# Brief: autonomous vacuuming robot for offices

**Who and why**
- Cleaning contractors who vacuum carpeted offices at night, between desks, while a few people may still be at work.

**Volume, price, maker**
- 12 robots a year.
- Premium product. Reliability matters more than unit cost, but little money may be sunk before the first sale.
- We assemble and wire in house. Our suppliers cover casting, moulding, machining, printing, extrusion, sheet work, composites, rubber and finishing.

**Cleaning**
- At least 340 mm of dry, low-pile carpet per pass.
- At least 0.5 m/s.
- Holds 3 kg and at least 4 litres of dust.
- 2 hours per charge on a 48 V system, at no more than 550 W on average.
- Uses our charger: 54.6 V, 6.5 A.

**Getting about**
- Turns on the spot in a gap of 600 mm.
- Passes doorways 2,100 mm high.
- Crosses door sills of 12 mm and ramps of 1:12.
- Finds its place among chairs that move and partitions up to 1,600 mm high, with no changes to the building.
- No more than 85 kg.

**Safety**
- Does not tip on a 10° slope, whichever way it faces.
- If it touches a person or furniture, it stops before any hard part makes contact.
- Stops short of open stairs.
- Emergency stop to ISO 13850, within reach of a standing adult.

**Daily use**
- Cleaning staff remove the dust and change batteries without tools.
- One person can push a dead robot out of the way.

The designer's answer:

**A tall machine in a 600 mm gap**

The gap comes first. A square body 470 mm wide has a diagonal of 665 mm, so it jams. A round body with its drive axle 100 mm behind the middle sweeps a radius of about 335 mm, so it jams too. I take a round drum of 470 mm with both driven wheels on its middle axis. The front bumper stands 30 mm proud, which makes the swept circle 530 mm.

To find its place the robot needs walls, not chair legs. Beacons would change the building, and a low scanner sees only furniture. I put the laser scanner on a mast with its beam at 1,851 mm, 250 mm above the partitions. The whole robot is then 1,865 mm high. The mast is a 90 x 2 mm aluminium tube, clamped at the shoulder deck and again 240 mm higher, with the head's cables inside.

Height costs stability. My mass tally gives 75 kg, centred 428 mm up and 25 mm behind the axle. With two wheels and one castor, the support triangle is 360 mm wide and 150 mm deep. Its largest inscribed circle has a radius of 65 mm, so even a perfectly placed centre tips at atan(65/428) = 8.6°. That fails the 10° target, so I need a castor at each end. As a rigid body the robot then has 103 mm to its nearest edge at the worst castor position, or about 13.5°.

**Keeping the tyres loaded**

Four rigid supports would leave the tyres hanging over a sill. Both drives and the rear castor therefore ride on one welded rocker, and the body stands on the rocker's pivot and on the front castor. The pivot is 120 mm behind the axle, 103 mm behind the body's own centre of mass, which lies about 458 mm above it. The front castor stays down to 9.81 x 103/458 = 2.2 m/s², against a drive ramp of 0.5 m/s². A pivot at 60 mm would give the tyres more load, but would leave only 0.9 m/s² and about 5° of slope. A rubber spring catches the body if it leans back.

The front castor carries about 60 x 103/270 = 23 kg, the tyres about 27 kg and the rear castor the rest. On the ramp I need 61 N to climb, 37 N to accelerate and about 22 N for carpet: 120 N, or 4.5 N m per wheel. Each 24 V, 90 W gear motor gives 7.5 N m through 30:1. At a friction of 0.6 the tyres grip with 159 N. The wheels turn at 480°/s, which on 150 mm tyres is 0.63 m/s.

Each axle runs in two 6202 bearings in one turned housing. The tyre's 132 N acts 25.5 mm outside the outer bearing, so the 15 mm axle sees 3.4 N m of bending, or about 10 MPa. The gearboxes do not lock themselves. Spring brakes hold the robot, and a hand lever on each frees it for pushing. The levers also open the stop circuit, so it can't start with a brake released.

**From carpet to bag**

The nozzle is 380 mm wide with a 374 mm mouth, just ahead of the tyres. It floats on arms that pivot 172 mm behind the mouth, so it tilts little as it rises. Two rollers set its height, and 22° skids lift it over sills. I leave out a driven brush. That saves a motor and a wearing part, and puts all the work on suction and two rubber lips.

A straight hose rises to a canister under the front lid. Bag, fine filter and a 450 W blower lie in line from top to bottom, and a closed duct takes the warm air under the batteries to a rear grille. The bag space has a radius of 71.5 mm and a height of 282.5 mm, about 4.5 litres. The lid has three toggle latches with safety catches. It stands on feet, so suction can't slacken them.

**Power, and what stops it**

The blower draws 450 W, electronics and brakes about 65 W and driving on the level about 25 W: 540 W. Two 48 V, 13 Ah packs hold 1,248 Wh, or 2.3 hours. Thirteen cells in series suit the 54.6 V charger. The packs slide in from the side onto blind-mate plugs, low in the body.

A safety relay cuts two contactors and the brakes' supply. Each of its channels passes through both stop buttons, the bumper's safety edge and both brake levers. One button is on the tower's rear. For someone in front it lies 500 mm behind the bumper, on the far side of the tower, so a second one sits on the face. It is 105 mm off the middle, where the mast would leave it 42 mm of depth and it needs 47 mm.

A low range finder and two downward-looking ultrasonic sensors slow the robot to 0.1 m/s when something within 600 mm stands in its path, a strip 570 mm wide. Without that limit each door frame, desk or wall beside it would slow it too. Two drop sensors watch the floor ahead. The robot never reverses. It turns away inside its own circle.

**Twelve a year**

At this volume no mould or press tool pays. The frame is laser-cut and bent steel, welded: a 5 mm chassis plate, four tube posts and a middle deck, with a bolted shoulder deck on top. Steel costs mass, but much of it lies low. The rocker's pivot cheeks are bolted through slots and set with a feeler, so weld distortion does not decide the fit. Drum and panels are ABS sheet, cut flat and bent hot. Tower, lid, nozzle and ducts have bosses, ribs and curved passages, so they are printed in PA12. Bearing housings, axles and the mast's clamps and cap are machined. Motors, wheels, castors, blower, sensors and switchgear are bought.

Battery and blower cables rise on the right, most sensor leads on the left and each motor's leads above its tail, through slit grommets whose holes pass the plugs. The motor leads have free lengths between rocker and chassis.

**Putting it together**

The frame is welded and coated first. The rocker is built on the bench and raised from below, then the nozzle. Duct, hose, battery tray and canister follow, then skirts, drum and the shoulder deck with its mast. The electronics panel goes in through the rear window and comes out the same way. Tower, head, packs, door, panels and lid finish it. A wheel comes off after one side skirt, and the nozzle drops after four screws and a hose clamp.

**Check against the brief**

Met:
- turning circle 530 mm
- height 1,865 mm
- scanner beam 1,851 mm
- mouth 374 mm
- 0.63 m/s by the motor's rating, on open floor
- 4.5 litres
- charger voltage, and its 6.5 A through a 15 A socket and fuse
- bag and battery change with latches, a key and a thumb screw

Met on paper:
- 75 kg by the mass tally, 78 kg with a full bag, against 85 kg. The changes named below are not in it, and must keep within the 7 kg left.

To be tested:
- Tipping on a slope. With the rocker's movement I estimate 12.5°.
- Average power and running time. I estimate 540 W and 2.3 hours. Packs that have lost 13% of their capacity use up the margin. The safety scanners named below are not in this sum, and only 10 W are left for them. If they need more, the blower must run slower.
- The ramp, the push force of a dead robot, and pick-up without a brush.
- 3 kg of dust. They stand on the basket's 3 mm floor, whose strength under them and the suction has yet to be worked out.
- Stairs. I estimate a 145 mm stop, and the sensors look 240 mm ahead of the castor.
- Emergency stop. One button sits 1,040 mm up at the rear and one 930 mm up on the face. The circuit needs validation.
- Sills and speed. Lifting 23 kg by 12 mm takes 2.7 J. The robot carries 15 J at full speed but 0.4 J at creep. The sides of a 600 mm gap lie 300 mm from its middle, and the strip in which things slow the robot ends at 285 mm, so they leave it at full speed only while it keeps within 15 mm of the gap's middle. Something in its path just beyond a sill still slows it to creep, and then it may have to turn away and come again. The crossing at speed, and the speed between desks, are to be tested.

Missed in part:
- **Push.** A steady push of about 40 N at the head, in the worst direction, tips the robot. Its footing must become wider, inside the same turning circle; how, and what push it then stands, have to be worked out.
- **Sills at creep.** At a 12 mm edge the front castor needs a push of about 209 N and the rear one about 264 N, but the tyres grip with only 159 N. To climb the edge themselves, the tyres need a friction of about 0.65, against the 0.6 assumed. Both castors need larger wheels or less load, and the tyres more grip or a larger diameter.
- **Speed along walls.** The robot's side lies 240 mm from its middle, so a wall, desk or door frame within 45 mm of it stands in the 570 mm strip and slows it to creep, which misses 0.5 m/s. At full speed it must keep further off, and then leaves at least 98 mm along the wall uncleaned. This stays open: the strip must become narrower, or the buyer be asked to allow creep along walls.
- **Touch.** From creep I estimate an 8 mm stop, inside the 12 mm before the front latch meets a wall. An obstacle that the sensors overlook is hit at full speed, and a person who steps into the path just ahead at up to full speed, and the edge gives only 25 mm. The range finder is not safety-rated, and a desk edge above the bumper is not felt at all. Nor is anyone whom a side latch or the rear castor touches as the robot turns, because the edge ends 64.5° to each side of the front. Safety-rated laser scanners, one in the range finder's place and one looking down from the head, ahead of mast and tower, must stop it before contact; their fields and room have to be worked out, and sides and rear need a guard too.

Not costed: unit price. Along walls a strip of at least 52 mm stays uncleaned, because the bumper is wider than the mouth.

The model below does not yet have the wider footing, the safety-rated scanners, the guard for sides and rear, or the castors and tyres for sills at creep. All must be made before its release.

design.py (build123d, millimetres) builds the pieces and their assembly, and ends with product, the parts list, where each made piece names the folder of its shop programs. Its other words: bodies: what moves as one, the first standing still; joins: how the copies of a body hold; joints: a tree, each at 0 in the pose drawn; stops: copies that meet at the end of a range; couples: gears, screws, belts and cables; followers: pushed along until they touch; rolls: how it runs on the floor; springs: their two ends; cables: drawn only; order: each copy with the way it comes from, and how far; show: about six seconds of the product at work; along: threaded on before the wire is fixed; pushed: stays until it is moved on; bends: pressed aside as the other moves; yearly: how many are made in a year; spec: the ratings, loads, sizes and flows of such a product; drives: what moves each axis; tools: tool points with their payload; unit: two parts of one bought reducer or screw. Part 1 of 5:

FILE: design.py
"""Office vacuuming robot with a scanner mast. Bearings (angles round the body) count from the front, -y, toward +x."""

import math
from collections import namedtuple
from functools import cache

from build123d import *


SIDES = (-1, 1)
CLEAR = {3: 3.4, 4: 4.5, 5: 5.5, 6: 6.6, 8: 9}  # clearance holes, ISO 273 medium
LEAD_IN = 0.5

# Body and covers
BODY_R = 235
DRUM_T, PANEL_T = 4, 3
INNER_R, OUTER_R = BODY_R - DRUM_T, BODY_R + PANEL_T
SEAM, DRUM_SEAM = 0.05, 139  # degrees left open on each side of a welded seam, and where the drum has its own
SKIRT_T, SKIRT_Z, DRUM_Z = 1.5, 20, 196
RECESS_HALF, RECESS_TOP, RECESS_CORNER = 24.5, 112, 38
SKIRT_HALF, SIDE_SKIRT_HALF, SKIRT_GAP = 65, 35.5, 0.12  # the skirt is in four, with seams at the bumper's ends; each part comes off outward
SIDE_SKIRT_AT, REAR_SKIRT_HALF = SKIRT_HALF + SIDE_SKIRT_HALF, 180 - SKIRT_HALF - 2 * SIDE_SKIRT_HALF
REAR_RECESS_HALF = 29  # room for the rear castor, and beside it for a hand on the brake levers
FRONT_SKIRT_SCREW, SIDE_SKIRT_SCREW, REAR_SKIRT_SCREW, SKIRT_SCREW_Z = 60, 22.5, 14, 145  # to each side of the part's middle
SKIRT_SCREWS = [middle + s * a for middle, a in ((0, FRONT_SKIRT_SCREW), (-SIDE_SKIRT_AT, SIDE_SKIRT_SCREW), (SIDE_SKIRT_AT, SIDE_SKIRT_SCREW), (180, REAR_SKIRT_SCREW)) for s in SIDES]
STRIP_T, STRIP_Z, STRIP_TOP = 2, 12, 32
BUMPER_HALF, BUMPER_OUT, BUMPER_H, BUMPER_LEAD = SKIRT_HALF - 0.5, 30, 20, -50
LEDGE_T, LEDGE_OUT = 3, 5  # the safety edge gives 12 before a latch meets a wall, and 25 before its ledge is met; a stop from creep speed takes 8
BUMPER_Z = DRUM_Z - LEDGE_T - BUMPER_H / 2
LID_SEAM_Z, LID_HALF = 708, 78
NOTCH_HALF, NOTCH_TOP = 9, 246
BELLY = [(0, 274), (16, 280), (30, 299), (46, 350), (59, 417), (68, 490), (75, 600), (LID_HALF, LID_SEAM_Z)]  # bearing, height
FRONT_WINDOW = (-36, 36, 340, 640)
REAR_WINDOW = (34, 240, 792)  # half angle, from, to; the electronics panel comes out here
REAR_PANEL = (43, 224, 820)
GRILLE_Z, GRILLE_D, GRILLE_PITCH, GRILLE_SLOT, GRILLE_WEB, MAT_W, MAT_T = 308, 110, 10, 5, 4, 126, 10  # exhaust grille and its filter mat
VENT_SLOTS, VENT_H, VENT_Z = 21, 55, (408, 722)  # the electronics' air comes in below and leaves above
PANEL_SCREW_AT, LOW_SCREW_Z, MID_SCREW_Z, TOP_SCREW_Z = 45, 374, 678, 803
DOOR_FROM, DOOR_TO, DOOR_Z, DOOR_TOP, DOOR_GAP = -124, -61, 207, 428, 1  # battery door
HINGE_Z, HINGE_L, HINGE_LEAF, HINGE_T, HINGE_KNUCKLE = (243, 398), 50, 20, 1.5, 6
HINGE_HOLES, HINGE_HOLE = [(12, -16), (12, 16)], 3.2
HINGE_TILT = math.degrees(HINGE_HOLES[0][0] / BODY_R)
HINGE_R = (BODY_R + HINGE_KNUCKLE / 2) / math.cos(math.radians(HINGE_TILT))
LOCK_AT, LOCK_Z, STRIKER_AT, STRIKER_PITCH = -114.5, 320, -128.5, 24
LATCH_AT, HOOK_Z, LATCH_REACH = (-70, 0, 70), 712, 29.5  # the lid is drawn on its feet, as low as the latches pull it; past centre they let it rise 0.5

# Frame
TAB_W, TAB_PLAY, SKIRT_PLAY = 20, 0.7, 0.15  # play at the tabs' corners: for the drum, which slides over them and is then drawn on by its screws, and for the skirts' coat
CHASSIS_Z, CHASSIS_T, CHASSIS_R = 165, 5, 232
CHASSIS_TOP = CHASSIS_Z + CHASSIS_T
DRUM_GUIDES, GUIDE_TOP, GUIDE_LEAN = (-143, -26, 26, 143), 214, 7  # they lean in, and centre the drum as it lands
POST, POST_WALL, POST_HEAD_T, POST_R, FRONT_POST_AT, REAR_POST_AT = 20, 2, 6, 172, 84, 142
POSTS_AT = (-REAR_POST_AT, -FRONT_POST_AT, FRONT_POST_AT, REAR_POST_AT)
DECK_T, DECK_R, DECK_Z, SHOULDER_Z = 4, 229, 391, 832
DECK_TOP, ROOF_Z = DECK_Z + DECK_T, SHOULDER_Z - DECK_T
POST_TOP = ROOF_Z - POST_HEAD_T
FRONT_Y = -50  # where lid and face meet
CHEEK_X, CHEEK_T, PIN_D, PIN_L, PIN_GROOVE_D, PIN_GROOVE_W = 36.5, 4, 8, 90, 6, 0.8
PIN_GROOVE = CHEEK_X + CHEEK_T + 0.4
CHEEK_Y, CHEEK_W, CHEEK_Z, CHEEK_IN, CHEEK_BOLTS = 64, 72, 48, 12, [(20, -12), (20, 12)]
# Each cable way passes its largest plug; its grommet is slit, and goes round the cables afterwards. Hole and bore:
GROMMET_HOLE, GROMMET_BORE, GROMMET_LIP = 28, 15, 1
BLOWER_GROMMET, SENSOR_GROMMET = (22, 8), (14, 6)
MOTOR_WAYS = [(-86, 184), (86, 184)]
SIGNAL_WAY, BLOWER_WAY, BATTERY_WAY = (-178, -76), (178, -76), (196, 58)
SWITCH_WAY, FACE_WAY = (12, 178), (-45, 125)
CLINCH_HOLE, RIVET_NUT_HOLE, RIVET_NUT_HEAD = 5.4, 7, 1  # for M4 and M5

# Drives
WHEEL_D, WHEEL_W, TRACK, RIM_D, RIM_BORE, WEB = 150, 40, 360, 136, 122, (8, 28)
AXLE_Z, WHEEL_X = WHEEL_D / 2, TRACK / 2 - WHEEL_W / 2
GEAR_X, GEAR_W, GEAR_FLANGE, GEAR_BOLTS, PILOT_D, PILOT_H, WORM_RISE, GEAR_RATIO = 82, 60, 80, 54, 50, 3, 30, 30
MOTOR_D, MOTOR_Y, BRAKE_Y, ENCODER_Y, MOTOR_END = 60, 50, 145, 170, 188
RELEASE_Y, RELEASE_L, RELEASE_TURN = 157, 45, 35  # the hand lever under each brake
RELEASE_SWITCH, RELEASE_LEAD_X = (44, 15, 9), 18  # the lever's shaft works the two contacts in this box
BRACKET_T, BRACKET_FRONT, BRACKET_Z = 6, -45, 26
BRACKET_X = GEAR_X + GEAR_W / 2 + BRACKET_T  # outer face
BEARING_D, BEARING_OD, BEARING_W, BEARING_X = 15, 35, 11, (120, 149)  # 6202
HOUSING_D, HOUSING_END, HOUSING_FLANGE_D, HOUSING_FLANGE_T, HOUSING_BORE, CIRCLIP_SLOT = 48, 166, 89, 8, 29, 1.6  # groove to DIN 472
AXLE_FROM, AXLE_TO, AXLE_COLLAR, SEAT_D, SLIDE_D, AXLE_TAP, AXLE_CENTRE = 58, 187.5, 19, 15.01, 14.98, 17, 4
KEY_W, KEY_DEEP, HUB_KEYWAY, KEYS = 5, 3, 9.8, [(GEAR_X, 25), (177.5, 16)]  # DIN 6885; place and length
SPACER_D, SPACER_BORE, HUB_HOLE_D, HUB_HOLE_R = 21, 15.1, 20, 36
SPACER_L = WHEEL_X + WEB[0] - BEARING_X[1] - BEARING_W

# Castors
Castor = namedtuple("Castor", "d w h plate holes trail hub axle t race race_h")
FRONT_CASTOR, FRONT_CASTOR_Y = Castor(90, 25, 118, (77, 67), (61.5, 53), 42, 30, 8, 2.5, 50, 9), -192
REAR_CASTOR, REAR_CASTOR_Y = Castor(75, 25, 102, (60, 60), (48, 38), 25, 30, 8, 2.5, 44, 9), 200  # its short trail keeps it inside the bumper's circle
SEAT_W, SEAT_L, SEAT_T, TREAD_T = 104, 66, 6, 8

# Rocker. Both drives and the rear castor ride on it, and the body stands on its pivot and on the front castor.
# So all four wheels keep their load over sills to 15 and on ramps: 36% on the tyres, 31% on the front castor and 33% on the rear one.
# The pivot lies 103 behind the body's centre of mass. The front castor stays down to 2.2 m/s2, four times the drives' ramp of 0.5, and to a slope of 12 degrees;
# a body that is pushed back leans on a rubber spring, and returns by its weight from anywhere in the range, on a 1:12 ramp too.
ROCKER_PIVOT, ROCKER_RANGE, ROCKER_PADS = (120, 42), (-6, 4), ((-33, -13), (158, 178))  # the pads meet the chassis at the range's ends
BUFFER_D, BUFFER_H, BUFFER_BORE, BUFFER_STUD = 40, 60, 20, 6  # the rubber spring is pressed 1 at rest
BAR_D, BAR_JOURNAL, BAR_END, BAR_TAP = 25, 22, BRACKET_X + 0.5, 16
ARM_T, ARM_W = 4, 93
ARM_END, ARM_TOP = REAR_CASTOR_Y + REAR_CASTOR.plate[1] / 2, REAR_CASTOR.h + ARM_T
ARM_SIDE = [(103, ROCKER_PIVOT[1]), (137, ROCKER_PIVOT[1]), (137, 54), (158, 80), (ARM_END, 80), (ARM_END, ARM_TOP + 5), (114, ARM_TOP + 5), (114, 84), (103, 56)]  # clear of the castor's sweep
PIVOT_D, PIVOT_L, BUSH_OD, BUSH_L, BUSH_FLANGE = 10, 8, 12, 7, 18
KEEL_X, KEEL_T, KEEL_W, KEEL_Z, KEEL_FOOT = BAR_END + 1.3, 6, 60, 26, 166
KEEL_BOLTS, KEEL_SET, WASHER_T = [(151, -18), (151, 18)], 2.5, 1.6  # each cheek slides so far either way in its slots, and is set 0.3 off the bar's end with a feeler

# Nozzle and air path
SPRING_SEAT = [(12, -3), (36, 2), (26, 10)]  # diameter, and the height that each step reaches
Spring = namedtuple("Spring", "wire outer coils free fitted")
NOZZLE_W, NOZZLE_Y, NOZZLE_D, NOZZLE_WALL, NOZZLE_Z, NOZZLE_END_Z, NOZZLE_TOP, NOZZLE_CREST = 380, -84, 32, 5, 6, 26, 58, 60
NOZZLE_PIVOT, NOZZLE_STOP, NOZZLE_RANGE = (CHEEK_Y + 24, 60), (CHEEK_Y - 24, 60), (-2, 5)  # the rollers sink 7 and rise 18; the long arms tilt the hose little
NOZZLE_ARM_T, NOZZLE_ARM_H, NOZZLE_TIE, NOZZLE_SEAT_Z = 8, 32, (36, 5), 62
TYRE_ROOM = 2  # ahead of each tyre and beside it, when the rocker and the nozzle are both at their stops
NOZZLE_SPRING = Spring(2.2, 32, 7, 120, CHASSIS_Z - SPRING_SEAT[1][1] - NOZZLE_SEAT_Z)
LIP_T, LIP_Z, LIP_H, LIP_NOTCH, LIP_PITCH = 2, 1, 18, (12, 7), 40
LIP_L, LIP_WALL, LIP_PLAY, LIP_CLAMP_T, LIP_CLAMP_H = NOZZLE_W - 6, 2.5, 0.3, 2, LIP_Z + LIP_H - NOZZLE_Z
LIP_Y, LIP_SCREW_Z, LIP_SCREWS = NOZZLE_D / 2 - LIP_WALL, NOZZLE_Z + LIP_CLAMP_H / 2, [60 * k for k in range(-3, 4)]
LIP_BOSS_D, LIP_BOSS_H, LIP_HOLE = 5.8, 0.8 * LIP_T, 6  # each lip hangs on bosses inside the mouth, and a tapped strip is drawn down onto them
LIP_SCREW_HOLE = 3.8  # wide enough for the nylon's shrinkage along the row
ROLLER_D, ROLLER_W, ROLLER_BORE, ROLLER_X, ROLLER_Y = 40, 9.6, 6.2, 105, -121  # they set the nozzle's height
SKID_W, SKID_Z, SKID_L, SKID_SLOPE = 14, 2.5, 50, 22  # ramps ahead of the rollers lift the nozzle over sills to 15
HOSE_Y, HOSE_BORE, HOSE_D, HOSE_Z, HOSE_TOP, DUCT_BORE, DUCT_Z, SPIGOT_L = -28, 38, 44, 76, 616, 33, 37, 28  # the hose is cut 12 short, and stays taut as the nozzle rises
HOSE_WAY_D, HOSE_WAY_Y, HOSE_NOTCH = 68, HOSE_Y + 3, 44  # it swings 11 back and 4 forward, in a hole of the chassis and a notch of the battery tray
CUFF_D, CUFF_L, CUFF_SOCKET = 50, 48, 18
CAN_Y, CAN_R, CAN_T, FLANGE_T, CAN_TOP, CAN_MOUTH_R, CAN_PLATE_R = -138, 82, 1, 2, 696, 77, 224
CAN_EARS = [(x, y) for x in (-98, 98) for y in (-28, 28)]
CAN_Z = DECK_TOP + 2 * FLANGE_T
SILENCER_Z, LINING_T, BLOWER_LEAD = 250, 8, (35, -46)
OUTLET_Y, OUTLET_HOLE, OUTLET_PITCH, OUTLET_W, OUTLET_L = 20, 11, 16, 94, 78  # in the silencer's floor
EXHAUST_WALL, EXHAUST_Z, EXHAUST_TOP, EXHAUST_W, EXHAUST_RISER_Y, EXHAUST_SEAL_T, EXHAUST_SEAL_W = 2.5, 172, 208, 160, 172, 5, 6  # the duct from there to the grille
EXHAUST_MOUTH_Z, EXHAUST_BOLTS = SILENCER_Z - 0.7 * EXHAUST_SEAL_T, [(x, y) for x in (-86, 86) for y in (-50, 30)]
INLET_Z, INLET_IN, INLET_SCREWS, SADDLE_HALF, SADDLE_H, SADDLE_GAP, INLET_GASKET_T = 645, 5, (154, 206), 34, 54, 2, 3
GASKET_T, GASKET_W, GASKET_SQUEEZE, LID_RING_W = 8, 9, 2.5, 4
MOUNT_R, MOUNT_H, FAN_D, FAN_H, FAN_GAP, FAN_LUG, SEAL_T, INTAKE_D = 64, 15, 108, 42, 5.5, 2.5, 8, 46
GUARD_HOLE, GUARD_PITCH = 8, 11  # no finger reaches the fan
FILTER_D, FILTER_RIM, FILTER_H, FILTER_SQUEEZE, FILTER_HANDLE = 144, 3, 30, 2.5, 18
FILTER_Z = CAN_Z + SEAL_T - FILTER_SQUEEZE  # the latches press lid, basket and filter down on the filter's seal
GUIDE_T, GUIDE_PLAY, FILTER_GUIDES, LID_RIB_T, LID_RIB_L = 2, 0.5, (-60, 60, 180), 4, 10
BASKET_R, BASKET_WALL, BASKET_FLAT, BASKET_TOP, BASKET_LEAD_IN = 75.5, 2.5, 73.2, 742, 3.5  # its flat bears on the mouth's, and holds it against the inlet's seal
BASKET_Z, BASKET_FLOOR, BASKET_WINDOWS, BASKET_SPIGOT, BAG_TOP = FILTER_Z + FILTER_H, FILTER_Z + FILTER_H + 22, [(463, 540), (548, 616), (624, 690)], 16, 739

# Battery bay and electronics
PACK_L, PACK_W, PACK_H, PACK_END, PACK_Y = 330, 50, 174, 170, (32.5, 84)
TRAY_T, TRAY_LEG, TRAY_LEG_X, TRAY_WALL, TRAY_END_WALL, TRAY_FROM, TRAY_PLAY = 4, 40, 140, 50, 70, -193, 1
TRAY_Z, TRAY_Y = CHASSIS_TOP + TRAY_LEG, sum(PACK_Y) / 2
PACK_Z, SOCKET_Z, SOCKET_BOLTS = TRAY_Z + TRAY_T, 250, 40
SOCKET_W, SOCKET_FLOAT, SOCKET_LEAD_IN, SOCKET_SHOULDER = 22, 1, 2.5, (5.5, 3.1)  # each socket floats on two shoulder screws
PACK_GROOVE, RAIL_W, RAIL_H, RAIL_END, RAIL_NOSE = 14, 13.4, 4.6, 158, 11  # a rail runs in each pack's groove
KEEPER_W, KEEPER_H, KEEPER_SCREW_X, KEEPER_SET = 60, 36, -181, 2
RACK_W, RACK_Z, RACK_TOP, RACK_T, RACK_SCREW_Z = 240, 402, 782, 6, (425, 771)
BOARD_W, BOARD_H, BOARD_T, BOARD_LEG, DRIVE_BOARD_Z, POWER_BOARD_Z = 190, 90, 1.6, 10, 490, 602
BOARD_HOLES = [(x, y) for x in (-90, 0, 90) for y in (-40, 40)]
Unit = namedtuple("Unit", "w h deep x z")
DRIVE_CONVERTER, LOGIC_CONVERTER, COMPUTER = Unit(100, 74, 32, -62, 712), Unit(80, 60, 24, 62, 712), Unit(140, 104, 42, 0, 712)
SAFETY_RELAY, CONTACTORS, BRAKE_RESISTOR = Unit(46, 70, 72, -50, 604), [Unit(40, 48, 58, x, 604) for x in (18, 66)], Unit(50, 16, 16, 0, 426)
RACK_SLOT, RACK_SLOT_Z = (150, 18), 546  # for the leads of the units on the panel's front
UNIT_EAR, PORT, PORT_DEEP = 8, (12, 10), 6
COMPUTER_PORTS = {"finder": -61, "face": FACE_WAY[0], "drives": -10, "scanner": 10, "lamp": 28, "supply": 55}
DRIVE_PLUGS = {"left motor": (76, -33), "right motor": (-76, -33), "left encoder": (48, -37), "right encoder": (-48, -37),
               "left drop": (88, -1), "right drop": (-88, -1), "gyro": (88, 12), "field": (76, 37), "supply": (55, 35), "computer": (25, 37), "link": (-25, 37), "resistor": (-12, -37)}
POWER_PLUGS = {"battery 1": (-81, -21), "battery 2": (-81, 4), "charge": (-78, 29), "charger": (-58, 38), "logic": (-42, 38), "key": (-29, 38), "stop": (-15, 38), "start": (12, 38), "control": (26, 38),
               "blower": (83, -21), "drives": (82, 4), "link": (-29, -35), "contactors": (22, -12), "safety": (60, 29), "coil 1": (-13, -35), "coil 2": (13, -35),
               "edge": (74, 38), "left release": (62, -37), "right release": (-46, -37)}
PEGS = {"blower": (4.1, -4.2), "battery 1": (4.24, 6.94), "battery 2": (4.24, 6.94)}  # of the Mega-Fit headers
LAMP_PLUG, LAMP_PLUG_H, PLUG_H, PEG_D = (0, 36), 5.5, 7, 1.8
FINDER_Y, FINDER_W, FINDER_H, FINDER_TOP, FINDER_BOLTS = -206, 50, 44, 241, [(-17, 35), (17, 35)]
GYRO_AT, GYRO_W, GYRO_BOLTS = (-134, -32), 38, [(0, -26), (0, 26)]
# The drop sensors look out through the skirt's recess, with both lenses 4 clear of its edge, at the floor outside the tyres' track and 240 ahead of the castor's tread. A stop from full speed takes 145.
DROP_X, DROP_Y, DROP_BEARING = 64, -201, 37
DROP_Z, DROP_TILT, DROP_SIZE, DROP_PITCH, DROP_LENS = 108, 22, (22, 32, 12), 25.4, -8
HOLDER_T, HOLDER_W, HOLDER_Z, HOLDER_REACH, HOLDER_BOLTS = 3, 30, DROP_Z - 17, 30, [(-8, 22), (8, 22)]

# Lid, tower and face
LID_WALL, LID_Z, LID_FRONT_Z, LID_EDGE, LID_TONGUE_Z = 3.5, LID_SEAM_Z + 2, 735, 4, 701
TOWER_TOP, TOWER_WALL, TOWER_CORNER, TOWER_FLANK, TOWER_BROW = 1166, 3.5, 5, 40, 40
TOWER_FOOT, TOWER_CROWN = (197, FRONT_Y + PANEL_T, 208), (126, -19, 156)  # half width, front, back
FACE_LEAN = math.degrees(math.atan((TOWER_CROWN[1] - TOWER_FOOT[1]) / (TOWER_TOP - SHOULDER_Z)))
FACE = [(193, 1), (162, 150), (130, 217), (72, 256), (0, 268)]  # across, and up from the shoulder
FACE_SCREWS = [(0, 252), (-172, 16), (172, 16)]
FACE_WINDOW = [(-150, 5), (150, 5), (112, 212), (-112, 212)]
FRONT_STOP_AT = (105, 100)  # the second stop button, clear of the mast and its stay, and of the eyes' beams
EYE_X, EYE_UP, EYE_W, EYE_H, EYE_PROUD = 63, 180, 35, 55, 1
SONAR_D, SONAR_L, SONAR_NUT, SONAR_NUT_H, EYE_BRIDGE, SONAR_TILT = 18, 36, 24, 4, (-21, -18), 30  # they look down, at the edges of desks and seats ahead
MOUTH_UP, MOUTH_D, SPEAKER_W, SPEAKER_BOLTS, MESH_T, MESH_HOLE, MESH_PITCH = 45, 66, 82, 70, 1, 2.5, 5
TOWER_LUGS, LUG_R, LUG_T, SILL_PEGS, PEG_HOLE, SILL_T, SILL_W = (-156, -114, 114, 156), 215, 6, [(-135, -31), (135, -31)], 5.5, 7, 22
LUG_HOLE = 5.8  # for M5, ISO 273 coarse
POD_Y, POD_Z, POD_W, POD_H, POD_WALL = 197, 1010, 120, 130, 4  # operator panel
STOP_AT, KEYSWITCH_AT, START_AT, CHARGE_AT = (0, 30), (-34, -26), (0, -34), (34, -26)

# Mast and head
MAST_Y, MAST_D, MAST_WALL, LAMP_Z = 45, 90, 2, 1612
CAP_T, CAP_SPIGOT, CAP_BORE, CAP_BOLT_R, CAP_TAP, CAP_SCREW_Z, CAP_SCREWS = 8, 22, 30, 31, 16, 1592, (-75, 75, 180)
CLAMP_W, CLAMP_L, CLAMP_T, CLAMP_CORNER, CLAMP_LUG, CLAMP_ROOT, CLAMP_SLIT, CLAMP_PINCH_Y, CLAMP_RISE = 140, 104, 15, 12, (44, 76), 8, 4, 66, 240
CLAMP_BORE, CLAMP_LEAD_IN, CLAMP_BOLTS, STAY_X, STAY_W = MAST_D + 0.25, 1, (120, 60), 84, 90
CLOCK_HOLE, CLOCK_RELIEF = 6.2, 13  # a screw in the upper clamp reaches through the mast's wall, and keeps the scanner's heading
LENS_W, LENS_L, LENS_Y, LENS_CORNER, LENS_WALL, LAMP_H = 110, 146, 24, 30, 4, 36
PILLAR_D, PILLAR_NOSE, PILLAR_BORE, PILLAR_HOLE, CUSHION_T = 14, 10, 6.4, 10.3, 2
PILLAR_STEP = LENS_WALL + BOARD_T + 0.8 * CUSHION_T
HEAD_PLATE_Z, HEAD_PLATE_T, HEAD_PLATE_R = LAMP_Z + LAMP_H, 6, 9
HEAD_W, HEAD_WALL, HEAD_TOP, HEAD_SCREW_Z, HEAD_TABS = 148, 3, 1835, 1706, (-71, 97)
HEAD_SIDE = [(-76, HEAD_PLATE_Z), (-85, 1767), (-66, HEAD_TOP), (52, HEAD_TOP), (102, 1770), (102, HEAD_PLATE_Z)]
SCANNER_D, SCANNER_LEG, SCANNER_BOLT_R, SCANNER_TOP, TURRET_D, HEIGHT = 96, 20, 55, 1826, 45, 1865
SCANNER_Z = HEAD_PLATE_Z + HEAD_PLATE_T + SCANNER_LEG

ON = (Align.CENTER, Align.CENTER, Align.MIN)
UNDER = (Align.CENTER, Align.CENTER, Align.MAX)
FLIP = Rot(180, 0, 0)
TO_REAR = Rot(0, 0, 180) * Rot(90, 0, 0)  # z to the rear, y up


def polar(r, bearing):
    return r * math.sin(math.radians(bearing)), -r * math.cos(math.radians(bearing))


def around(bearing, z, r=BODY_R):
    """A place on an upright cylinder: z points outward, y up."""
    return Pos(0, 0, z) * Rot(0, 0, bearing) * Pos(0, -r, 0) * Rot(90, 0, 0)


def across(side, x, y=0, z=AXLE_Z):
    """A place on a cross axis: z points outward on that side."""
    return Pos(side * x, y, z) * Rot(0, side * 90, 0)


def grid(w, h):
    return [(x * w / 2, y * h / 2) for x in SIDES for y in SIDES]


def swung(point, centre, angle):
    x, y, _ = Vector(*centre) + (Vector(*point) - Vector(*centre)).rotate(Axis.Z, angle)
    return x, y


def in_plan(places):
    return [(place.position.X, place.position.Y) for place in places]


def three(r, first=0):
    return [polar(r, first + 120 * k) for k in range(3)]


def drill(d, places, deep):
    """Holes that reach so far to both sides of each place."""
    with Locations(*places):
        Cylinder(d / 2, 2 * deep, mode=Mode.SUBTRACT)


def disc(d, z0, z1, mode=Mode.ADD):
    with Locations((0, 0, z0)):
        Cylinder(d / 2, z1 - z0, align=ON, mode=mode)


def outline(points):
    return Face(Wire.make_polygon([(u, v, 0) for u, v in points]))


def turned(points):
    """The half section (radius, height) of a round piece."""
    return Plane.XZ * outline(points)


def bent(points, t, r=None):
    """The section of a sheet, bent at each corner of its middle line, with the inside radius r."""
    r = r or t
    line = [Vector(u, v) for u, v in points]
    left = [Vector(0, 0, 1).cross((b - a).normalized()) * t / 2 for a, b in zip(line, line[1:])]
    shifts = [left[0], *((a + b) / (1 + a.normalized().dot(b.normalized())) for a, b in zip(left, left[1:])), left[-1]]
    face = Face(Wire.make_polygon([p + s for p, s in zip(line, shifts)] + [p - s for p, s in zip(line, shifts)][::-1]))
    for p, s, a, b in zip(line[1:], shifts[1:], left, left[1:]):
        inward = 1 if a.cross(b).Z > 0 else -1
        for corner, radius in ((p + s * inward, r), (p - s * inward, r + t)):
            face = face.fillet_2d(radius, [face.vertices().sort_by_distance(corner)[0]])
    return face


def tab_reach(wall_r, play=TAB_PLAY):
    """The outer face of a flat tab whose corners have that play in a round wall."""
    return math.sqrt((wall_r - play) ** 2 - (TAB_W / 2) ** 2)


def tab(bearing, z, t, reach, tip_z, hole=None, lean=0):
    """A tab on the rim of a plate, bent between two reliefs to lie inside a round wall; hole: diameter, height."""
    root = reach - 3 * t
    with Locations(around(bearing, z, root)):
        Box(TAB_W + 2 * max(t, 3), 4 * t, 30, align=ON, mode=Mode.SUBTRACT)
    section = bent([(-root + 1, z + t / 2), (-reach + t / 2, z + t / 2), (-reach + t / 2 + (tip_z - z - t / 2) * math.tan(math.radians(lean)), tip_z)], t)
    extrude(Rot(0, 0, bearing) * (Plane.YZ * section), TAB_W / 2, both=True)
    if hole:
        drill(hole[0], [around(bearing, hole[1], reach)], t + 1)


def rolled(r0, r1, first, last, z0, z1, corner=0):
    """A rectangle rolled round the body's axis, between two bearings."""
    with BuildPart() as piece:
        revolve(Rot(0, 0, first - 90) * turned([(r0, z0), (r1, z0), (r1, z1), (r0, z1)]), Axis.Z, last - first)
        if corner:
            fillet([e for e in piece.edges().filter_by(GeomType.LINE) if abs(e.tangent_at().Z) < 0.5], corner)
    return piece.part


def stop_slot(pivot, stop, travel):
    """The curved slot in an arm whose ends meet the stop pin at the ends of its travel."""
    r, play = pivot[0] - stop[0], 0.3
    spare = math.degrees(play / r)
    with BuildSketch() as slot:
        with BuildLine(mode=Mode.PRIVATE):
            arc = CenterArc(pivot, r, 180 + travel[0] + spare, travel[1] - travel[0] - 2 * spare)
        SlotArc(arc, PIN_D + 2 * play)
    return slot.sketch


REAR_POST_X, REAR_POST_Y = polar(POST_R, REAR_POST_AT)
RACK_Y = REAR_POST_Y + POST / 2 + RIVET_NUT_HEAD
FACE_PLANE = Pos(0, TOWER_FOOT[1], SHOULDER_Z) * Rot(90 - FACE_LEAN, 0, 0)
POD_PLANE = Pos(0, POD_Y, POD_Z) * TO_REAR
CAN_AXIS, MAST_AXIS = Pos(0, CAN_Y, 0), Pos(0, MAST_Y, 0)
DROP_PLACES = [Pos(s * DROP_X, DROP_Y, DROP_Z) * Rot(0, 0, s * DROP_BEARING - 90) * Rot(90, 0, 0) * Rot(0, 0, -DROP_TILT) for s in SIDES]  # x along the beam, z across
HOLDERS = [Pos(s * DROP_X, DROP_Y, 0) * Rot(0, 0, s * (DROP_BEARING - 90)) for s in SIDES]  # y points outward, along the flange
DROP_WAYS = in_plan(place * Pos(0, -3, 0) for place in HOLDERS)
CHEEK_SCREWS = [(s * x, CHEEK_Y + y) for s in SIDES for x, y in CHEEK_BOLTS]
KEEL_SCREWS = [(s * x, ROCKER_PIVOT[0] + y) for s in SIDES for x, y in KEEL_BOLTS]
LIP_SEATS = [Pos(0, NOZZLE_Y, 0) * around(a, LIP_SCREW_Z, LIP_Y) for a in (0, 180)]  # front and rear; z points out through the nozzle's wall
LIP_BOSSES = [seat * Pos(x, 0, 0) for seat in LIP_SEATS for x in LIP_SCREWS]
TOWER_BOLTS = [polar(LUG_R, a) for a in TOWER_LUGS]
STRIKER_SCREWS = [(STRIKER_AT, LOCK_Z + s * STRIKER_PITCH / 2) for s in SIDES]
SONAR_PLACE = Pos(0, 0, -1) * Rot(SONAR_TILT + FACE_LEAN, 0, 0)  # its face, in the eye
TRAY_LEGS = [(x * TRAY_LEG_X, y) for x in SIDES for y in PACK_Y]
LATCH_PLACES = [around(a, HOOK_Z - LATCH_REACH, OUTER_R) * Rot(0, 0, 90) for a in LATCH_AT]
CATCH_PLACES = [place * Pos(LATCH_REACH, 0, 0) for place in LATCH_PLACES]
FRONT_SCREWS = [(s * PANEL_SCREW_AT, z) for s in SIDES for z in (LOW_SCREW_Z, MID_SCREW_Z)]
REAR_SCREWS = [(s * REAR_POST_AT, z) for s in SIDES for z in (LOW_SCREW_Z, TOP_SCREW_Z)]
SIDE_SCREWS = [(s * FRONT_POST_AT, TOP_SCREW_Z) for s in SIDES]
LOCK_PLACE = around(LOCK_AT, LOCK_Z) * Rot(0, 0, 180)
UNIT_PLACES = {u: Pos(u.x, RACK_Y + RACK_T, u.z) * TO_REAR for u in (DRIVE_CONVERTER, LOGIC_CONVERTER, BRAKE_RESISTOR)}
UNIT_PLACES |= {u: Pos(u.x, RACK_Y, u.z) * Rot(90, 0, 0) for u in (COMPUTER, SAFETY_RELAY, *CONTACTORS)}
BOARD_PLACES = [Pos(0, RACK_Y + RACK_T + BOARD_LEG, z) * TO_REAR for z in (DRIVE_BOARD_Z, POWER_BOARD_Z)]
RACK_BOLTS = [Pos(s * REAR_POST_X, RACK_Y, z) * TO_REAR for s in SIDES for z in RACK_SCREW_Z]
CLOCK_PLACE = across(-1, CLAMP_W / 2, 0, CLAMP_T / 2)
CAP_BOLTS, SCANNER_BOLTS = three(CAP_BOLT_R), three(SCANNER_BOLT_R, 30)


def leaf_place(z, moving):
    """The place of a hinge's leaf, which lies flat on the curved wall."""
    return around(DOOR_TO, z, HINGE_R) * Rot(0, 0, 180 * moving) * Rot(0, HINGE_TILT, 0) * Pos(0, 0, -HINGE_KNUCKLE / 2)


def leaf_holes(moving):
    return [leaf_place(z, moving) * Pos(x, y, 0) for z in HINGE_Z for x, y in HINGE_HOLES]


def terminals(unit):
    """A converter's input and output."""
    return [(s * unit.w / 4, 12 - unit.h / 2) for s in (1, -1)]


def small_socket(unit):
    return Pos(unit.w / 2, 0, unit.deep / 2) * Rot(90, 90, 0) if unit is BRAKE_RESISTOR else Pos(0, -unit.h / 2, unit.deep - 14) * Rot(90, 0, 0)


def unit_bolts(unit):
    """Four feet, or two on opposite corners of a small unit."""
    feet = grid(unit.w / 2, unit.h + UNIT_EAR + 2)
    return feet if unit.w > 60 else feet[::3]


# ---- Frame

def make_chassis():
    with BuildPart() as chassis:
        with BuildSketch(Plane.XY.offset(CHASSIS_Z)):
            Circle(CHASSIS_R)
            holes = [
                (HOSE_WAY_D, [(0, HOSE_WAY_Y)]),
                (SPRING_SEAT[0][0] + 0.3, [(0, NOZZLE_Y)]),
                (GROMMET_HOLE, MOTOR_WAYS),
                (SENSOR_GROMMET[0], DROP_WAYS),
                (8, [(0, REAR_CASTOR_Y)]),
                (6, KEEL_SCREWS),
                (5, CHEEK_SCREWS),
                (4, TRAY_LEGS + EXHAUST_BOLTS + [(x, FINDER_Y + y) for x, y in FINDER_BOLTS] + [(GYRO_AT[0] + x, GYRO_AT[1] + y) for x, y in GYRO_BOLTS]),
                (4, in_plan(place * Pos(x, y, 0) for place in HOLDERS for x, y in HOLDER_BOLTS)),
            ]
            for d, places in holes:
                with Locations(*places):
                    Circle(d / 2, mode=Mode.SUBTRACT)
        extrude(amount=CHASSIS_T)
        for a in SKIRT_SCREWS:
            tab(a, CHASSIS_Z, CHASSIS_T, tab_reach(BODY_R - SKIRT_T, SKIRT_PLAY), SKIRT_SCREW_Z - 10, (5, SKIRT_SCREW_Z))
        for a in DRUM_GUIDES:
            tab(a, CHASSIS_Z, CHASSIS_T, tab_reach(INNER_R) + (DRUM_Z - CHASSIS_TOP) * math.tan(math.radians(GUIDE_LEAN)), GUIDE_TOP, lean=GUIDE_LEAN)
    return chassis.part


def make_front_post():
    with BuildPart() as post:
        with BuildSketch():
            RectangleRounded(POST, POST, POST_WALL + 1)
            RectangleRounded(POST - 2 * POST_WALL, POST - 2 * POST_WALL, 1, mode=Mode.SUBTRACT)
        extrude(amount=POST_TOP - CHASSIS_TOP)
    return post.part


def make_rear_post():
    with BuildPart() as post:
        add(make_front_post())
        drill(RIVET_NUT_HOLE, [Pos(0, POST / 2, z - CHASSIS_TOP) * TO_REAR for z in RACK_SCREW_Z], POST_WALL + 1)
    return post.part


def make_post_head():
    """Shuts a post, takes the shoulder deck's screw, and reaches out to the drum."""
    reach, t = tab_reach(INNER_R) - POST_R, POST_HEAD_T
    with BuildPart() as head:
        with BuildSketch():
            Circle(17)
        extrude(amount=t)
        extrude(Plane.YZ * bent([(0, t / 2), (-reach + t / 2, t / 2), (-reach + t / 2, TOP_SCREW_Z - POST_TOP - 12)], t), TAB_W / 2, both=True)
        drill(6, [(0, 0, 0)], 2 * t)
        drill(4, [around(0, TOP_SCREW_Z - POST_TOP, reach)], t + 1)
    return head.part


def make_middle_deck():
    with BuildPart() as deck:
        with BuildSketch(Plane.XY.offset(DECK_Z)):
            Circle(DECK_R)
            with Locations((0, CAN_Y - BODY_R / 2)):  # the silencer hangs in this bay
                SlotOverall(BODY_R + 2 * CAN_R + 6, 2 * CAN_R + 6, rotation=90, mode=Mode.SUBTRACT)
            with Locations((0, HOSE_Y - 20)):
                SlotCenterToCenter(40, HOSE_D + 18, rotation=90, mode=Mode.SUBTRACT)
            with Locations(*[(s * 99, -13) for s in SIDES]):  # for the driver, and for cooling air
                RectangleRounded(96, 108, 10, mode=Mode.SUBTRACT)
            with Locations(*[polar(POST_R, a) for a in POSTS_AT]):
                RectangleRounded(POST + 0.2, POST + 0.2, POST_WALL + 1, mode=Mode.SUBTRACT)
            with Locations(*[p for p in TRAY_LEGS if p[1] > TRAY_Y]):
                Circle(9, mode=Mode.SUBTRACT)
            with Locations(*MOTOR_WAYS, SIGNAL_WAY, BLOWER_WAY, BATTERY_WAY):
                Circle(GROMMET_HOLE / 2, mode=Mode.SUBTRACT)
            with Locations(*[(x, CAN_Y + y) for x, y in CAN_EARS]):
                Circle(4 / 2, mode=Mode.SUBTRACT)
        extrude(amount=DECK_T)
        for a in (-REAR_POST_AT, -PANEL_SCREW_AT, PANEL_SCREW_AT, REAR_POST_AT):
            tab(a, DECK_Z, DECK_T, tab_reach(INNER_R), LOW_SCREW_Z - 9, (4, LOW_SCREW_Z))
    return deck.part


def make_keel_cheek():
    """One piece for both sides, which takes the rocker's bush. It is screwed under the welded frame, so no fit depends on a weld."""
    t, x = KEEL_T, KEEL_X + KEEL_T / 2
    with BuildPart() as cheek:
        extrude(Plane.XZ * bent([(x, KEEL_Z), (x, CHASSIS_Z - t / 2), (KEEL_FOOT, CHASSIS_Z - t / 2)], t), KEEL_W / 2, both=True)
        fillet(cheek.edges().filter_by(Axis.X).group_by(Axis.Z)[0], 24)
        fillet(cheek.edges().filter_by(Axis.Z).group_by(Axis.X)[-1], 6)
        drill(BUSH_OD - 0.02, [across(1, x, 0, ROCKER_PIVOT[1])], t)
        with BuildSketch(Plane.XY.offset(CHASSIS_Z)):
            with Locations(*KEEL_BOLTS):
                SlotCenterToCenter(2 * KEEL_SET, CLEAR[6])
        extrude(amount=-t, mode=Mode.SUBTRACT)
    return cheek.part


def make_nozzle_cheek():
    """One piece for both sides. The nozzle comes off downward with both cheeks and its pins, after four screws."""
    t, x = CHEEK_T, CHEEK_X + CHEEK_T / 2
    with BuildPart() as cheek:
        extrude(Plane.XZ * bent([(x, CHEEK_Z), (x, CHASSIS_Z - t / 2), (CHEEK_IN, CHASSIS_Z - t / 2)], t), CHEEK_W / 2, both=True)
        fillet(cheek.edges().filter_by(Axis.X).group_by(Axis.Z)[0], 8)
        drill(PIN_D + 0.25, [across(1, x, y - CHEEK_Y, z) for y, z in (NOZZLE_PIVOT, NOZZLE_STOP)], t)
        drill(CLEAR[5], [(u, v, CHASSIS_Z) for u, v in CHEEK_BOLTS], t + 1)
    return cheek.part


def make_sensor_bracket():
    """Its two pairs of holes tilt a drop sensor to the left or to the right."""
    t, y = HOLDER_T, DROP_SIZE[2] / 2 + HOLDER_T / 2
    with BuildPart() as bracket:
        extrude(Plane.YZ * bent([(y, HOLDER_Z), (y, CHASSIS_Z - t / 2), (HOLDER_REACH, CHASSIS_Z - t / 2)], t), HOLDER_W / 2, both=True)
        fillet(bracket.edges().filter_by(Axis.Y).group_by(Axis.Z)[0], 10)  # the castor swings under it
        drill(CLEAR[3], [Pos(0, y, DROP_Z) * Rot(90, 0, 0) * Pos(*polar(up * DROP_PITCH / 2, s * DROP_TILT)) for s in SIDES for up in SIDES], t)
        drill(CLEAR[4], [(u, v, CHASSIS_Z) for u, v in HOLDER_BOLTS], t + 1)
    return bracket.part


def make_castor_seat():
    t, x, top = SEAT_T, (SEAT_W - SEAT_T) / 2, CHASSIS_Z - FRONT_CASTOR.h
    with BuildPart() as seat:
        extrude(Plane.XZ * bent([(-x, top), (-x, t / 2), (x, t / 2), (x, top)], t), SEAT_L / 2, both=True)
        drill(6, grid(*FRONT_CASTOR.holes), 2 * t)
    return seat.part


def make_shoulder_deck():
    """The white deck round the tower. Its front is bent down, and walls the electronics off from the dust bay."""
    root, y = FRONT_Y + 3 * DECK_T, FRONT_Y + DECK_T / 2
    with BuildPart() as deck:
        with BuildSketch(Plane.XY.offset(ROOF_Z)):
            Circle(BODY_R)
            with Locations((0, root)):
                Rectangle(2 * BODY_R, BODY_R, align=(Align.CENTER, Align.MAX), mode=Mode.SUBTRACT)
            holes = [
                (CLEAR[6], [polar(POST_R, a) for a in POSTS_AT] + [(x, MAST_Y + y) for x, y in grid(*CLAMP_BOLTS)]),
                (5, TOWER_BOLTS),
                (PEG_HOLE, SILL_PEGS),
                (GROMMET_HOLE, [(0, MAST_Y), SWITCH_WAY, FACE_WAY]),
            ]
            for d, places in holes:
                with Locations(*places):
                    Circle(d / 2, mode=Mode.SUBTRACT)
        extrude(amount=DECK_T)
        extrude(Plane.YZ * bent([(root + 1, ROOF_Z + DECK_T / 2), (y, ROOF_Z + DECK_T / 2), (y, CAN_TOP)], DECK_T), CAN_PLATE_R, both=True)
    return deck.part


# ---- Drives

def make_drive_bracket():
    """Side of the rocker; it lies flat here. The two pads on its top edge are the rocker's stops."""
    front, rear = ([swung((y, CHASSIS_Z), ROCKER_PIVOT, -end) for y in pad] for pad, end in zip(ROCKER_PADS, ROCKER_RANGE))
    heel, waist = ROCKER_PIVOT[0] + BAR_D - 5, AXLE_Z + GEAR_FLANGE / 2 + 10
    with BuildPart() as bracket:
        with BuildSketch() as side:
            Polygon((BRACKET_FRONT, BRACKET_Z), (heel, BRACKET_Z), *rear[::-1], (ROCKER_PIVOT[0], waist), (0, waist), *front[::-1], align=None)
            fillet([v for v in side.vertices() if v.Y < waist + 1], 10)
            holes = [(PILOT_D + 0.4, [(0, AXLE_Z)]), (CLEAR[6], [(u, AXLE_Z + v) for u, v in grid(GEAR_BOLTS, GEAR_BOLTS)]), (BAR_JOURNAL + 0.2, [ROCKER_PIVOT])]
            for d, places in holes:
                with Locations(*places):
                    Circle(d / 2, mode=Mode.SUBTRACT)
        extrude(amount=BRACKET_T)
    return bracket.part


def make_rocker_bar():
    """Its shoulders space the rocker's sides; the pivot screws go into its ends."""
    with BuildPart() as bar:
        Cylinder(BAR_JOURNAL / 2, 2 * BAR_END)
        chamfer(bar.edges().filter_by(GeomType.CIRCLE), LEAD_IN)
        Cylinder(BAR_D / 2, 2 * (BRACKET_X - BRACKET_T))
        ends = [(0, 0, s * BAR_END) for s in SIDES]
        drill(8, ends, BAR_TAP)
        drill(6.8, ends, BAR_TAP + 5)
    return bar.part


def make_bearing_housing():
    """z = 0 is the flange's face on the bracket."""
    c, foot, end, floor = LEAD_IN, -BRACKET_T - PILOT_H, HOUSING_END - BRACKET_X, BEARING_X[0] - BRACKET_X
    pilot, flange, neck, seat, bore = PILOT_D / 2 - 0.01, HOUSING_FLANGE_D / 2, HOUSING_D / 2, BEARING_OD / 2, HOUSING_BORE / 2
    groove = BEARING_X[1] + BEARING_W - BRACKET_X
    with BuildPart() as housing:
        revolve(turned([(bore, foot), (pilot - c, foot), (pilot, foot + c), (pilot, 0), (flange, 0), (flange, HOUSING_FLANGE_T), (neck, HOUSING_FLANGE_T), (neck, end - c), (neck - c, end),
                        (seat + c, end), (seat, end - c), (seat, floor), (bore, floor)]), Axis.Z)
        disc(CIRCLIP_GROOVE, groove, groove + CIRCLIP_SLOT, Mode.SUBTRACT)
        drill(CLEAR[6], grid(GEAR_BOLTS, GEAR_BOLTS), HOUSING_FLANGE_T + 1)
    return housing.part


AXLE_STEPS = [(SLIDE_D, BEARING_X[0]), (SEAT_D, BEARING_X[0] + BEARING_W), (AXLE_COLLAR, BEARING_X[1]), (SEAT_D, BEARING_X[1] + BEARING_W), (SLIDE_D, AXLE_TO)]  # diameter, and where it ends


def make_axle():
    """z = 0 is the end in the gearbox; the keyways face +x."""
    length = AXLE_TO - AXLE_FROM
    with BuildPart() as axle:
        for (d, end), start in zip(AXLE_STEPS, [AXLE_FROM] + [x for _, x in AXLE_STEPS]):
            disc(d, start - AXLE_FROM, end - AXLE_FROM)
        chamfer(axle.edges().filter_by(GeomType.CIRCLE).group_by(Axis.Z)[0] + axle.edges().filter_by(GeomType.CIRCLE).group_by(Axis.Z)[-1], LEAD_IN)
        for x, key in KEYS:
            with BuildSketch(Plane.YZ.offset(BEARING_D / 2 - KEY_DEEP)):
                with Locations((0, x - AXLE_FROM)):
                    SlotOverall(key, KEY_W, rotation=90)
            extrude(amount=KEY_W, mode=Mode.SUBTRACT)
        disc(6, length - AXLE_TAP, length, Mode.SUBTRACT)
        disc(5, length - AXLE_TAP - 4, length, Mode.SUBTRACT)
        Cone(AXLE_CENTRE / 2, 0, AXLE_CENTRE / 2 / math.tan(math.radians(30)), align=ON, mode=Mode.SUBTRACT)
    return axle.part


def make_wheel_spacer():
    with BuildPart() as spacer:
        disc(SPACER_D, 0, SPACER_L)
        drill(SPACER_BORE, [(0, 0, 0)], SPACER_L)
    return spacer.part


# ---- Rear castor's arm, and the nozzle

def make_castor_arm():
    """An upturned U, whose walls sit on the rocker's bar."""
    t, x, z = ARM_T, (ARM_W - ARM_T) / 2, REAR_CASTOR.h
    with BuildPart() as arm:
        extrude(Plane.XZ * bent([(-x, 0), (-x, z + t / 2), (x, z + t / 2), (x, 0)], t), BODY_R, dir=(0, 1, 0))
        extrude(Plane.YZ * outline(ARM_SIDE), ARM_W, both=True, mode=Mode.INTERSECT)
        drill(BAR_D, [across(1, 0, *ROCKER_PIVOT)], ARM_W)
        drill(CLEAR[6], [(u, REAR_CASTOR_Y + v, z) for u, v in grid(*REAR_CASTOR.holes)], t + 1)
    return arm.part


def make_pin():
    """The nozzle's pivot and stop pin, with grooves for DIN 6799 clips."""
    with BuildPart() as pin:
        Cylinder(PIN_D / 2, PIN_L)
        chamfer(pin.edges().filter_by(GeomType.CIRCLE), LEAD_IN)
        for s in SIDES:
            low, high = sorted((s * PIN_GROOVE, s * (PIN_GROOVE + PIN_GROOVE_W)))
            revolve(turned([(PIN_GROOVE_D / 2, low), (PIN_D, low), (PIN_D, high), (PIN_GROOVE_D / 2, high)]), Axis.Z, mode=Mode.SUBTRACT)
    return pin.part


def make_spring_seat():
    (peg, low), (flange, face), (nose, high) = SPRING_SEAT
    with BuildPart() as seat:
        disc(peg, low, 0)
        disc(flange, 0, face)
        disc(nose, face, high)
        chamfer(seat.edges().group_by(Axis.Z)[-1], 1)
    return seat.part


def coil(spring):
    with BuildPart() as tube:
        disc(spring.outer, 0, spring.fitted)
        disc(spring.outer - 2 * spring.wire, 0, spring.fitted, Mode.SUBTRACT)
    return tube.part


def make_nozzle_spring():
    return coil(NOZZLE_SPRING)


def fishtail(inset, low):
    """The nozzle's hood seen from the front."""
    w = NOZZLE_W / 2 - inset
    return Plane.XZ.offset(-NOZZLE_Y) * outline([(-w, low), (w, low), (w, NOZZLE_END_Z - inset), (NOZZLE_CREST / 2, NOZZLE_TOP - inset), (-NOZZLE_CREST / 2, NOZZLE_TOP - inset), (-w, NOZZLE_END_Z - inset)])


def elbow(d, start, corner, end, r):
    """A round duct with one square bend."""
    with BuildPart() as duct:
        with BuildLine():
            path = FilletPolyline(start, corner, end, radius=r)
        with BuildSketch(Plane(start, z_dir=Vector(corner) - Vector(start))):
            Circle(d / 2)
        sweep(path=path)
    return duct.part

def make_nozzle():
    back, front, arm_out = NOZZLE_Y + NOZZLE_D / 2, NOZZLE_Y - NOZZLE_D / 2, CHEEK_X - 0.7
    tail, low, high = NOZZLE_PIVOT[0] + 12, NOZZLE_PIVOT[1] - NOZZLE_ARM_H / 2, NOZZLE_PIVOT[1] + NOZZLE_ARM_H / 2
    way = ((0, NOZZLE_Y, DUCT_Z), (0, HOSE_Y, DUCT_Z), (0, HOSE_Y, HOSE_Z + SPIGOT_L), 35)
    axle_y, axle_z = swung(swung((0, AXLE_Z), ROCKER_PIVOT, ROCKER_RANGE[1]), NOZZLE_PIVOT, NOZZLE_RANGE[1])  # at its nearest to the hood
    with BuildPart() as nozzle:
        extrude(fishtail(0, NOZZLE_Z), NOZZLE_D / 2, both=True)
        fillet([e for e in nozzle.edges() if e.center().Z > NOZZLE_END_Z + 1 and abs(e.center().Y - NOZZLE_Y) > 1], 6)
        with Locations(*[across(s, WHEEL_X - TYRE_ROOM, axle_y - TYRE_ROOM, axle_z) for s in SIDES]):  # a hollow in the hood's rear edge for each tyre
            add(make_tyre(), mode=Mode.SUBTRACT)
        add(elbow(HOSE_BORE, *way))
        with BuildSketch(Plane.YZ.offset(arm_out - NOZZLE_ARM_T), Plane.YZ.offset(-arm_out)) as arm:
            Polygon((back - 1, NOZZLE_Z), (0, low), (tail, low), (tail, high), (NOZZLE_STOP[0] - 20, high), (back - 1, 48), align=None)  # their lower edges ride over a sill when the robot is pushed back
            fillet(arm.vertices().group_by(Axis.X)[-1], 8)
            with Locations(NOZZLE_PIVOT):
                Circle(PIN_D / 2 + 0.15, mode=Mode.SUBTRACT)
            add(stop_slot(NOZZLE_PIVOT, NOZZLE_STOP, NOZZLE_RANGE), mode=Mode.SUBTRACT)
        extrude(amount=NOZZLE_ARM_T)
        with Locations((0, 0, low)):  # ties the arms together
            Box(2 * arm_out, *NOZZLE_TIE, align=(Align.CENTER, Align.MIN, Align.MIN))
        with BuildSketch(Plane.YZ.offset(ROLLER_X - SKID_W), Plane.YZ.offset(-ROLLER_X)) as skid:  # the skids carry the rollers
            nose, rise = ROLLER_Y - SKID_L, SKID_Z + SKID_L * math.tan(math.radians(SKID_SLOPE))
            Polygon((front + 1, NOZZLE_Z), (front + 1, 38), (nose, rise + 7), (nose, rise), (ROLLER_Y, SKID_Z), align=None)
            fillet(skid.vertices().group_by(Axis.X)[0], 3)
        extrude(amount=SKID_W)
        with Locations((0, HOSE_Y, 0)):  # the hose stops on this collar
            disc(HOSE_D + 5, HOSE_Z - 3, HOSE_Z)
        with Locations((0, NOZZLE_Y, 0)):  # seat of the spring
            disc(NOZZLE_SPRING.outer + 1, NOZZLE_TOP - 2, NOZZLE_SEAT_Z)
            disc(SPRING_SEAT[2][0], NOZZLE_SEAT_Z, NOZZLE_SEAT_Z + 8)
        extrude(fishtail(NOZZLE_WALL - 1, 0), NOZZLE_D / 2 - NOZZLE_WALL, both=True, mode=Mode.SUBTRACT)
        add(elbow(DUCT_BORE, *way), mode=Mode.SUBTRACT)
        with Locations((0, NOZZLE_Y, 0)):  # rebate for the lips
            Box(LIP_L + 2 * LIP_PLAY, 2 * LIP_Y, LIP_Z + LIP_H + LIP_PLAY, align=ON, mode=Mode.SUBTRACT)
        with Locations(*LIP_BOSSES):
            Cylinder(LIP_BOSS_D / 2, LIP_BOSS_H, align=UNDER)
        drill(LIP_SCREW_HOLE, LIP_BOSSES, LIP_WALL + 1)
        drill(6, [across(s, ROLLER_X, ROLLER_Y, ROLLER_D / 2) for s in SIDES], 12)
    return nozzle.part


def make_rear_lip():
    with BuildPart() as lip:
        Box(LIP_L, LIP_H, LIP_T, align=(Align.CENTER, Align.MIN, Align.MIN))
        drill(LIP_HOLE, [(x, LIP_SCREW_Z - LIP_Z) for x in LIP_SCREWS], LIP_T + 1)
    return lip.part


def make_front_lip():
    """Its notches let air and crumbs in."""
    with BuildPart() as lip:
        add(make_rear_lip())
        with GridLocations(LIP_PITCH, 0, 9, 1):
            Box(LIP_NOTCH[0], 2 * (LIP_NOTCH[1] - 2), 4 * LIP_T, mode=Mode.SUBTRACT)
    return lip.part


def make_lip_clamp():
    with BuildPart() as strip:
        with BuildSketch():
            RectangleRounded(LIP_L, LIP_CLAMP_H, 2)
        extrude(amount=LIP_CLAMP_T)
        drill(3, [(x, 0) for x in LIP_SCREWS], LIP_CLAMP_T + 1)
    return strip.part


def make_roller():
    with BuildPart() as roller:
        disc(ROLLER_D, 0, ROLLER_W)
        chamfer(roller.edges().group_by(Axis.Z)[-1] + roller.edges().group_by(Axis.Z)[0], 1)
        drill(ROLLER_BORE, [(0, 0, 0)], ROLLER_W)
    return roller.part


# ---- Canister and silencer, about the blower's axis

def eared_flange():
    with BuildSketch() as flange:
        Circle(CAN_R + 4)
        RectangleRounded(2 * CAN_EARS[-1][0] + 20, 2 * CAN_EARS[-1][1] + 20, 10)
        with Locations(*CAN_EARS):
            Circle(CLEAR[4] / 2, mode=Mode.SUBTRACT)
    return flange.sketch


def flatted(r, flat):
    """A circle with a flat in front."""
    with BuildSketch(mode=Mode.PRIVATE) as plan:
        Circle(r)
        with Locations((0, -flat)):
            Rectangle(2 * r, r, align=(Align.CENTER, Align.MAX), mode=Mode.SUBTRACT)
    return plan.sketch


def make_canister_floor():
    with BuildPart() as floor:
        extrude(eared_flange(), FLANGE_T)
        drill(GUARD_HOLE, [(0, 0)] + [polar(GUARD_PITCH * n, 60 * k / n) for n in (1, 2) for k in range(6 * n)], 2 * FLANGE_T)
        drill(CLEAR[4], three(MOUNT_R), 2 * FLANGE_T)
    return floor.part


def make_canister_shell():
    with BuildPart() as shell:
        add(rolled(CAN_R - CAN_T, CAN_R, 90 + 3 * SEAM, 450 - 3 * SEAM, CAN_Z, CAN_TOP))
        drill(HOSE_BORE + 0.6, [around(180, INLET_Z, CAN_R)], 10)
        drill(CLINCH_HOLE, [around(a, INLET_Z, CAN_R) for a in INLET_SCREWS], 5)
    return shell.part


def make_canister_top():
    """Floor of the bay under the lid; its tabs take the front panel."""
    with BuildPart() as top:
        with BuildSketch(Plane.XY.offset(CAN_TOP)):
            Circle(DECK_R)
            with Locations((0, FRONT_Y - 1)):
                Rectangle(2 * BODY_R, 2 * BODY_R, align=(Align.CENTER, Align.MIN), mode=Mode.SUBTRACT)
            add(Pos(0, CAN_Y) * flatted(CAN_MOUTH_R, BASKET_FLAT + 0.3), mode=Mode.SUBTRACT)
        extrude(amount=FLANGE_T)
        for s in SIDES:
            tab(s * PANEL_SCREW_AT, CAN_TOP, FLANGE_T, tab_reach(INNER_R), MID_SCREW_Z - 9, (CLINCH_HOLE, MID_SCREW_Z))
    return top.part


def ring(outer, inner, high):
    with BuildPart() as piece:
        disc(outer, 0, high)
        disc(inner, 0, high, Mode.SUBTRACT)
    return piece.part


def make_lid_gasket():
    return ring(2 * (CAN_MOUTH_R + GASKET_W), 2 * CAN_MOUTH_R, GASKET_T)


def make_blower_seal():
    return ring(INTAKE_D + 40, INTAKE_D + 10, SEAL_T)


def make_filter_seal():
    """The fine filter stands on it with its rim, so that no air goes round."""
    return ring(FILTER_D + 8, FILTER_D - 2 * FILTER_RIM - 2, SEAL_T)


def make_filter_guide():
    """Lies flat here; three stand in the shell. Their lower ramps centre the filter over its seal, the upper ones the basket over the filter."""
    wall, low, high = CAN_R - CAN_T - 0.01, FILTER_D / 2 + GUIDE_PLAY, BASKET_R + GUIDE_PLAY
    foot = CAN_Z + SEAL_T + 1
    with BuildPart() as guide:
        with BuildSketch():
            Polygon((wall, foot), (wall, BASKET_Z + 32), (high, BASKET_Z + 12), (high, BASKET_Z - 2), (low, BASKET_Z - 14), (low, foot), align=None)
        extrude(amount=GUIDE_T)
    return guide.part


def saddle(r0, r1, half=SADDLE_HALF):
    return rolled(r0, r1, 180 - half, 180 + half, INLET_Z - SADDLE_H / 2, INLET_Z + SADDLE_H / 2, 8)


def inlet_window():
    return rolled(CAN_R - 12, CAN_R + 6, 165, 195, INLET_Z - 20, INLET_Z + 20, 12)


def make_basket_seal():
    """Lies round the inlet inside the canister; the basket's back wedges against it."""
    with BuildPart() as seal:
        add(saddle(CAN_R - CAN_T - SEAL_T, CAN_R - CAN_T, 22))
        add(inlet_window(), mode=Mode.SUBTRACT)
    return seal.part


def make_bag_basket():
    """Keeps the bag off shell and filter, so that air leaves it all round. It stands on the filter's rim, and lifts out by its own, with the bag on its beaded spigot."""
    inner, port = BASKET_R - BASKET_WALL, around(180, INLET_Z, BASKET_R - 1)
    with BuildPart() as spigot:
        with Locations(port * Pos(0, 0, -BASKET_SPIGOT - BASKET_WALL)):
            Cylinder(HOSE_BORE / 2, 2 * BASKET_SPIGOT, align=ON)
            Cone(HOSE_BORE / 2 - 0.5, HOSE_BORE / 2 + 1.5, 4, align=ON)
        disc(BASKET_R + inner, BASKET_Z, BASKET_TOP, Mode.INTERSECT)
    with BuildPart() as basket:
        disc(2 * BASKET_R, BASKET_Z, BASKET_TOP)
        chamfer(basket.edges().group_by(Axis.Z)[0], BASKET_LEAD_IN)
        split(bisect_by=Plane((0, -BASKET_FLAT, 0), z_dir=(0, 1, 0)))
        extrude(Pos(0, 0, BASKET_FLOOR) * flatted(inner, BASKET_FLAT - BASKET_WALL), BASKET_TOP - BASKET_FLOOR, mode=Mode.SUBTRACT)
        disc(FILTER_D - 8, BASKET_Z, BASKET_FLOOR - 3, Mode.SUBTRACT)
        with Locations((0, 0, BASKET_FLOOR)):
            with GridLocations(22, 46, 5, 2):
                Box(17, 40, 8, mode=Mode.SUBTRACT)
        for low, high in [(BASKET_Z + 6, BASKET_FLOOR - 4), *BASKET_WINDOWS]:
            add([rolled(FILTER_D / 2 - 8 if high < BASKET_FLOOR else inner - 3, BASKET_R + 2, s * a - 6, s * a + 6, low, high) for s in SIDES for a in range(30, 150, 16)], mode=Mode.SUBTRACT)
        add(spigot.part)
        drill(DUCT_BORE, [port], 2 * BASKET_SPIGOT)
        drill(22, [around(s * 90, BASKET_TOP - 18, BASKET_R) for s in SIDES], 5)  # for the fingers
    return basket.part


def make_inlet_gasket():
    with BuildPart() as gasket:
        add(saddle(CAN_R, CAN_R + INLET_GASKET_T))
        add(inlet_window(), mode=Mode.SUBTRACT)
        drill(10.5, [around(a, INLET_Z, CAN_R) for a in INLET_SCREWS], 5)
    return gasket.part
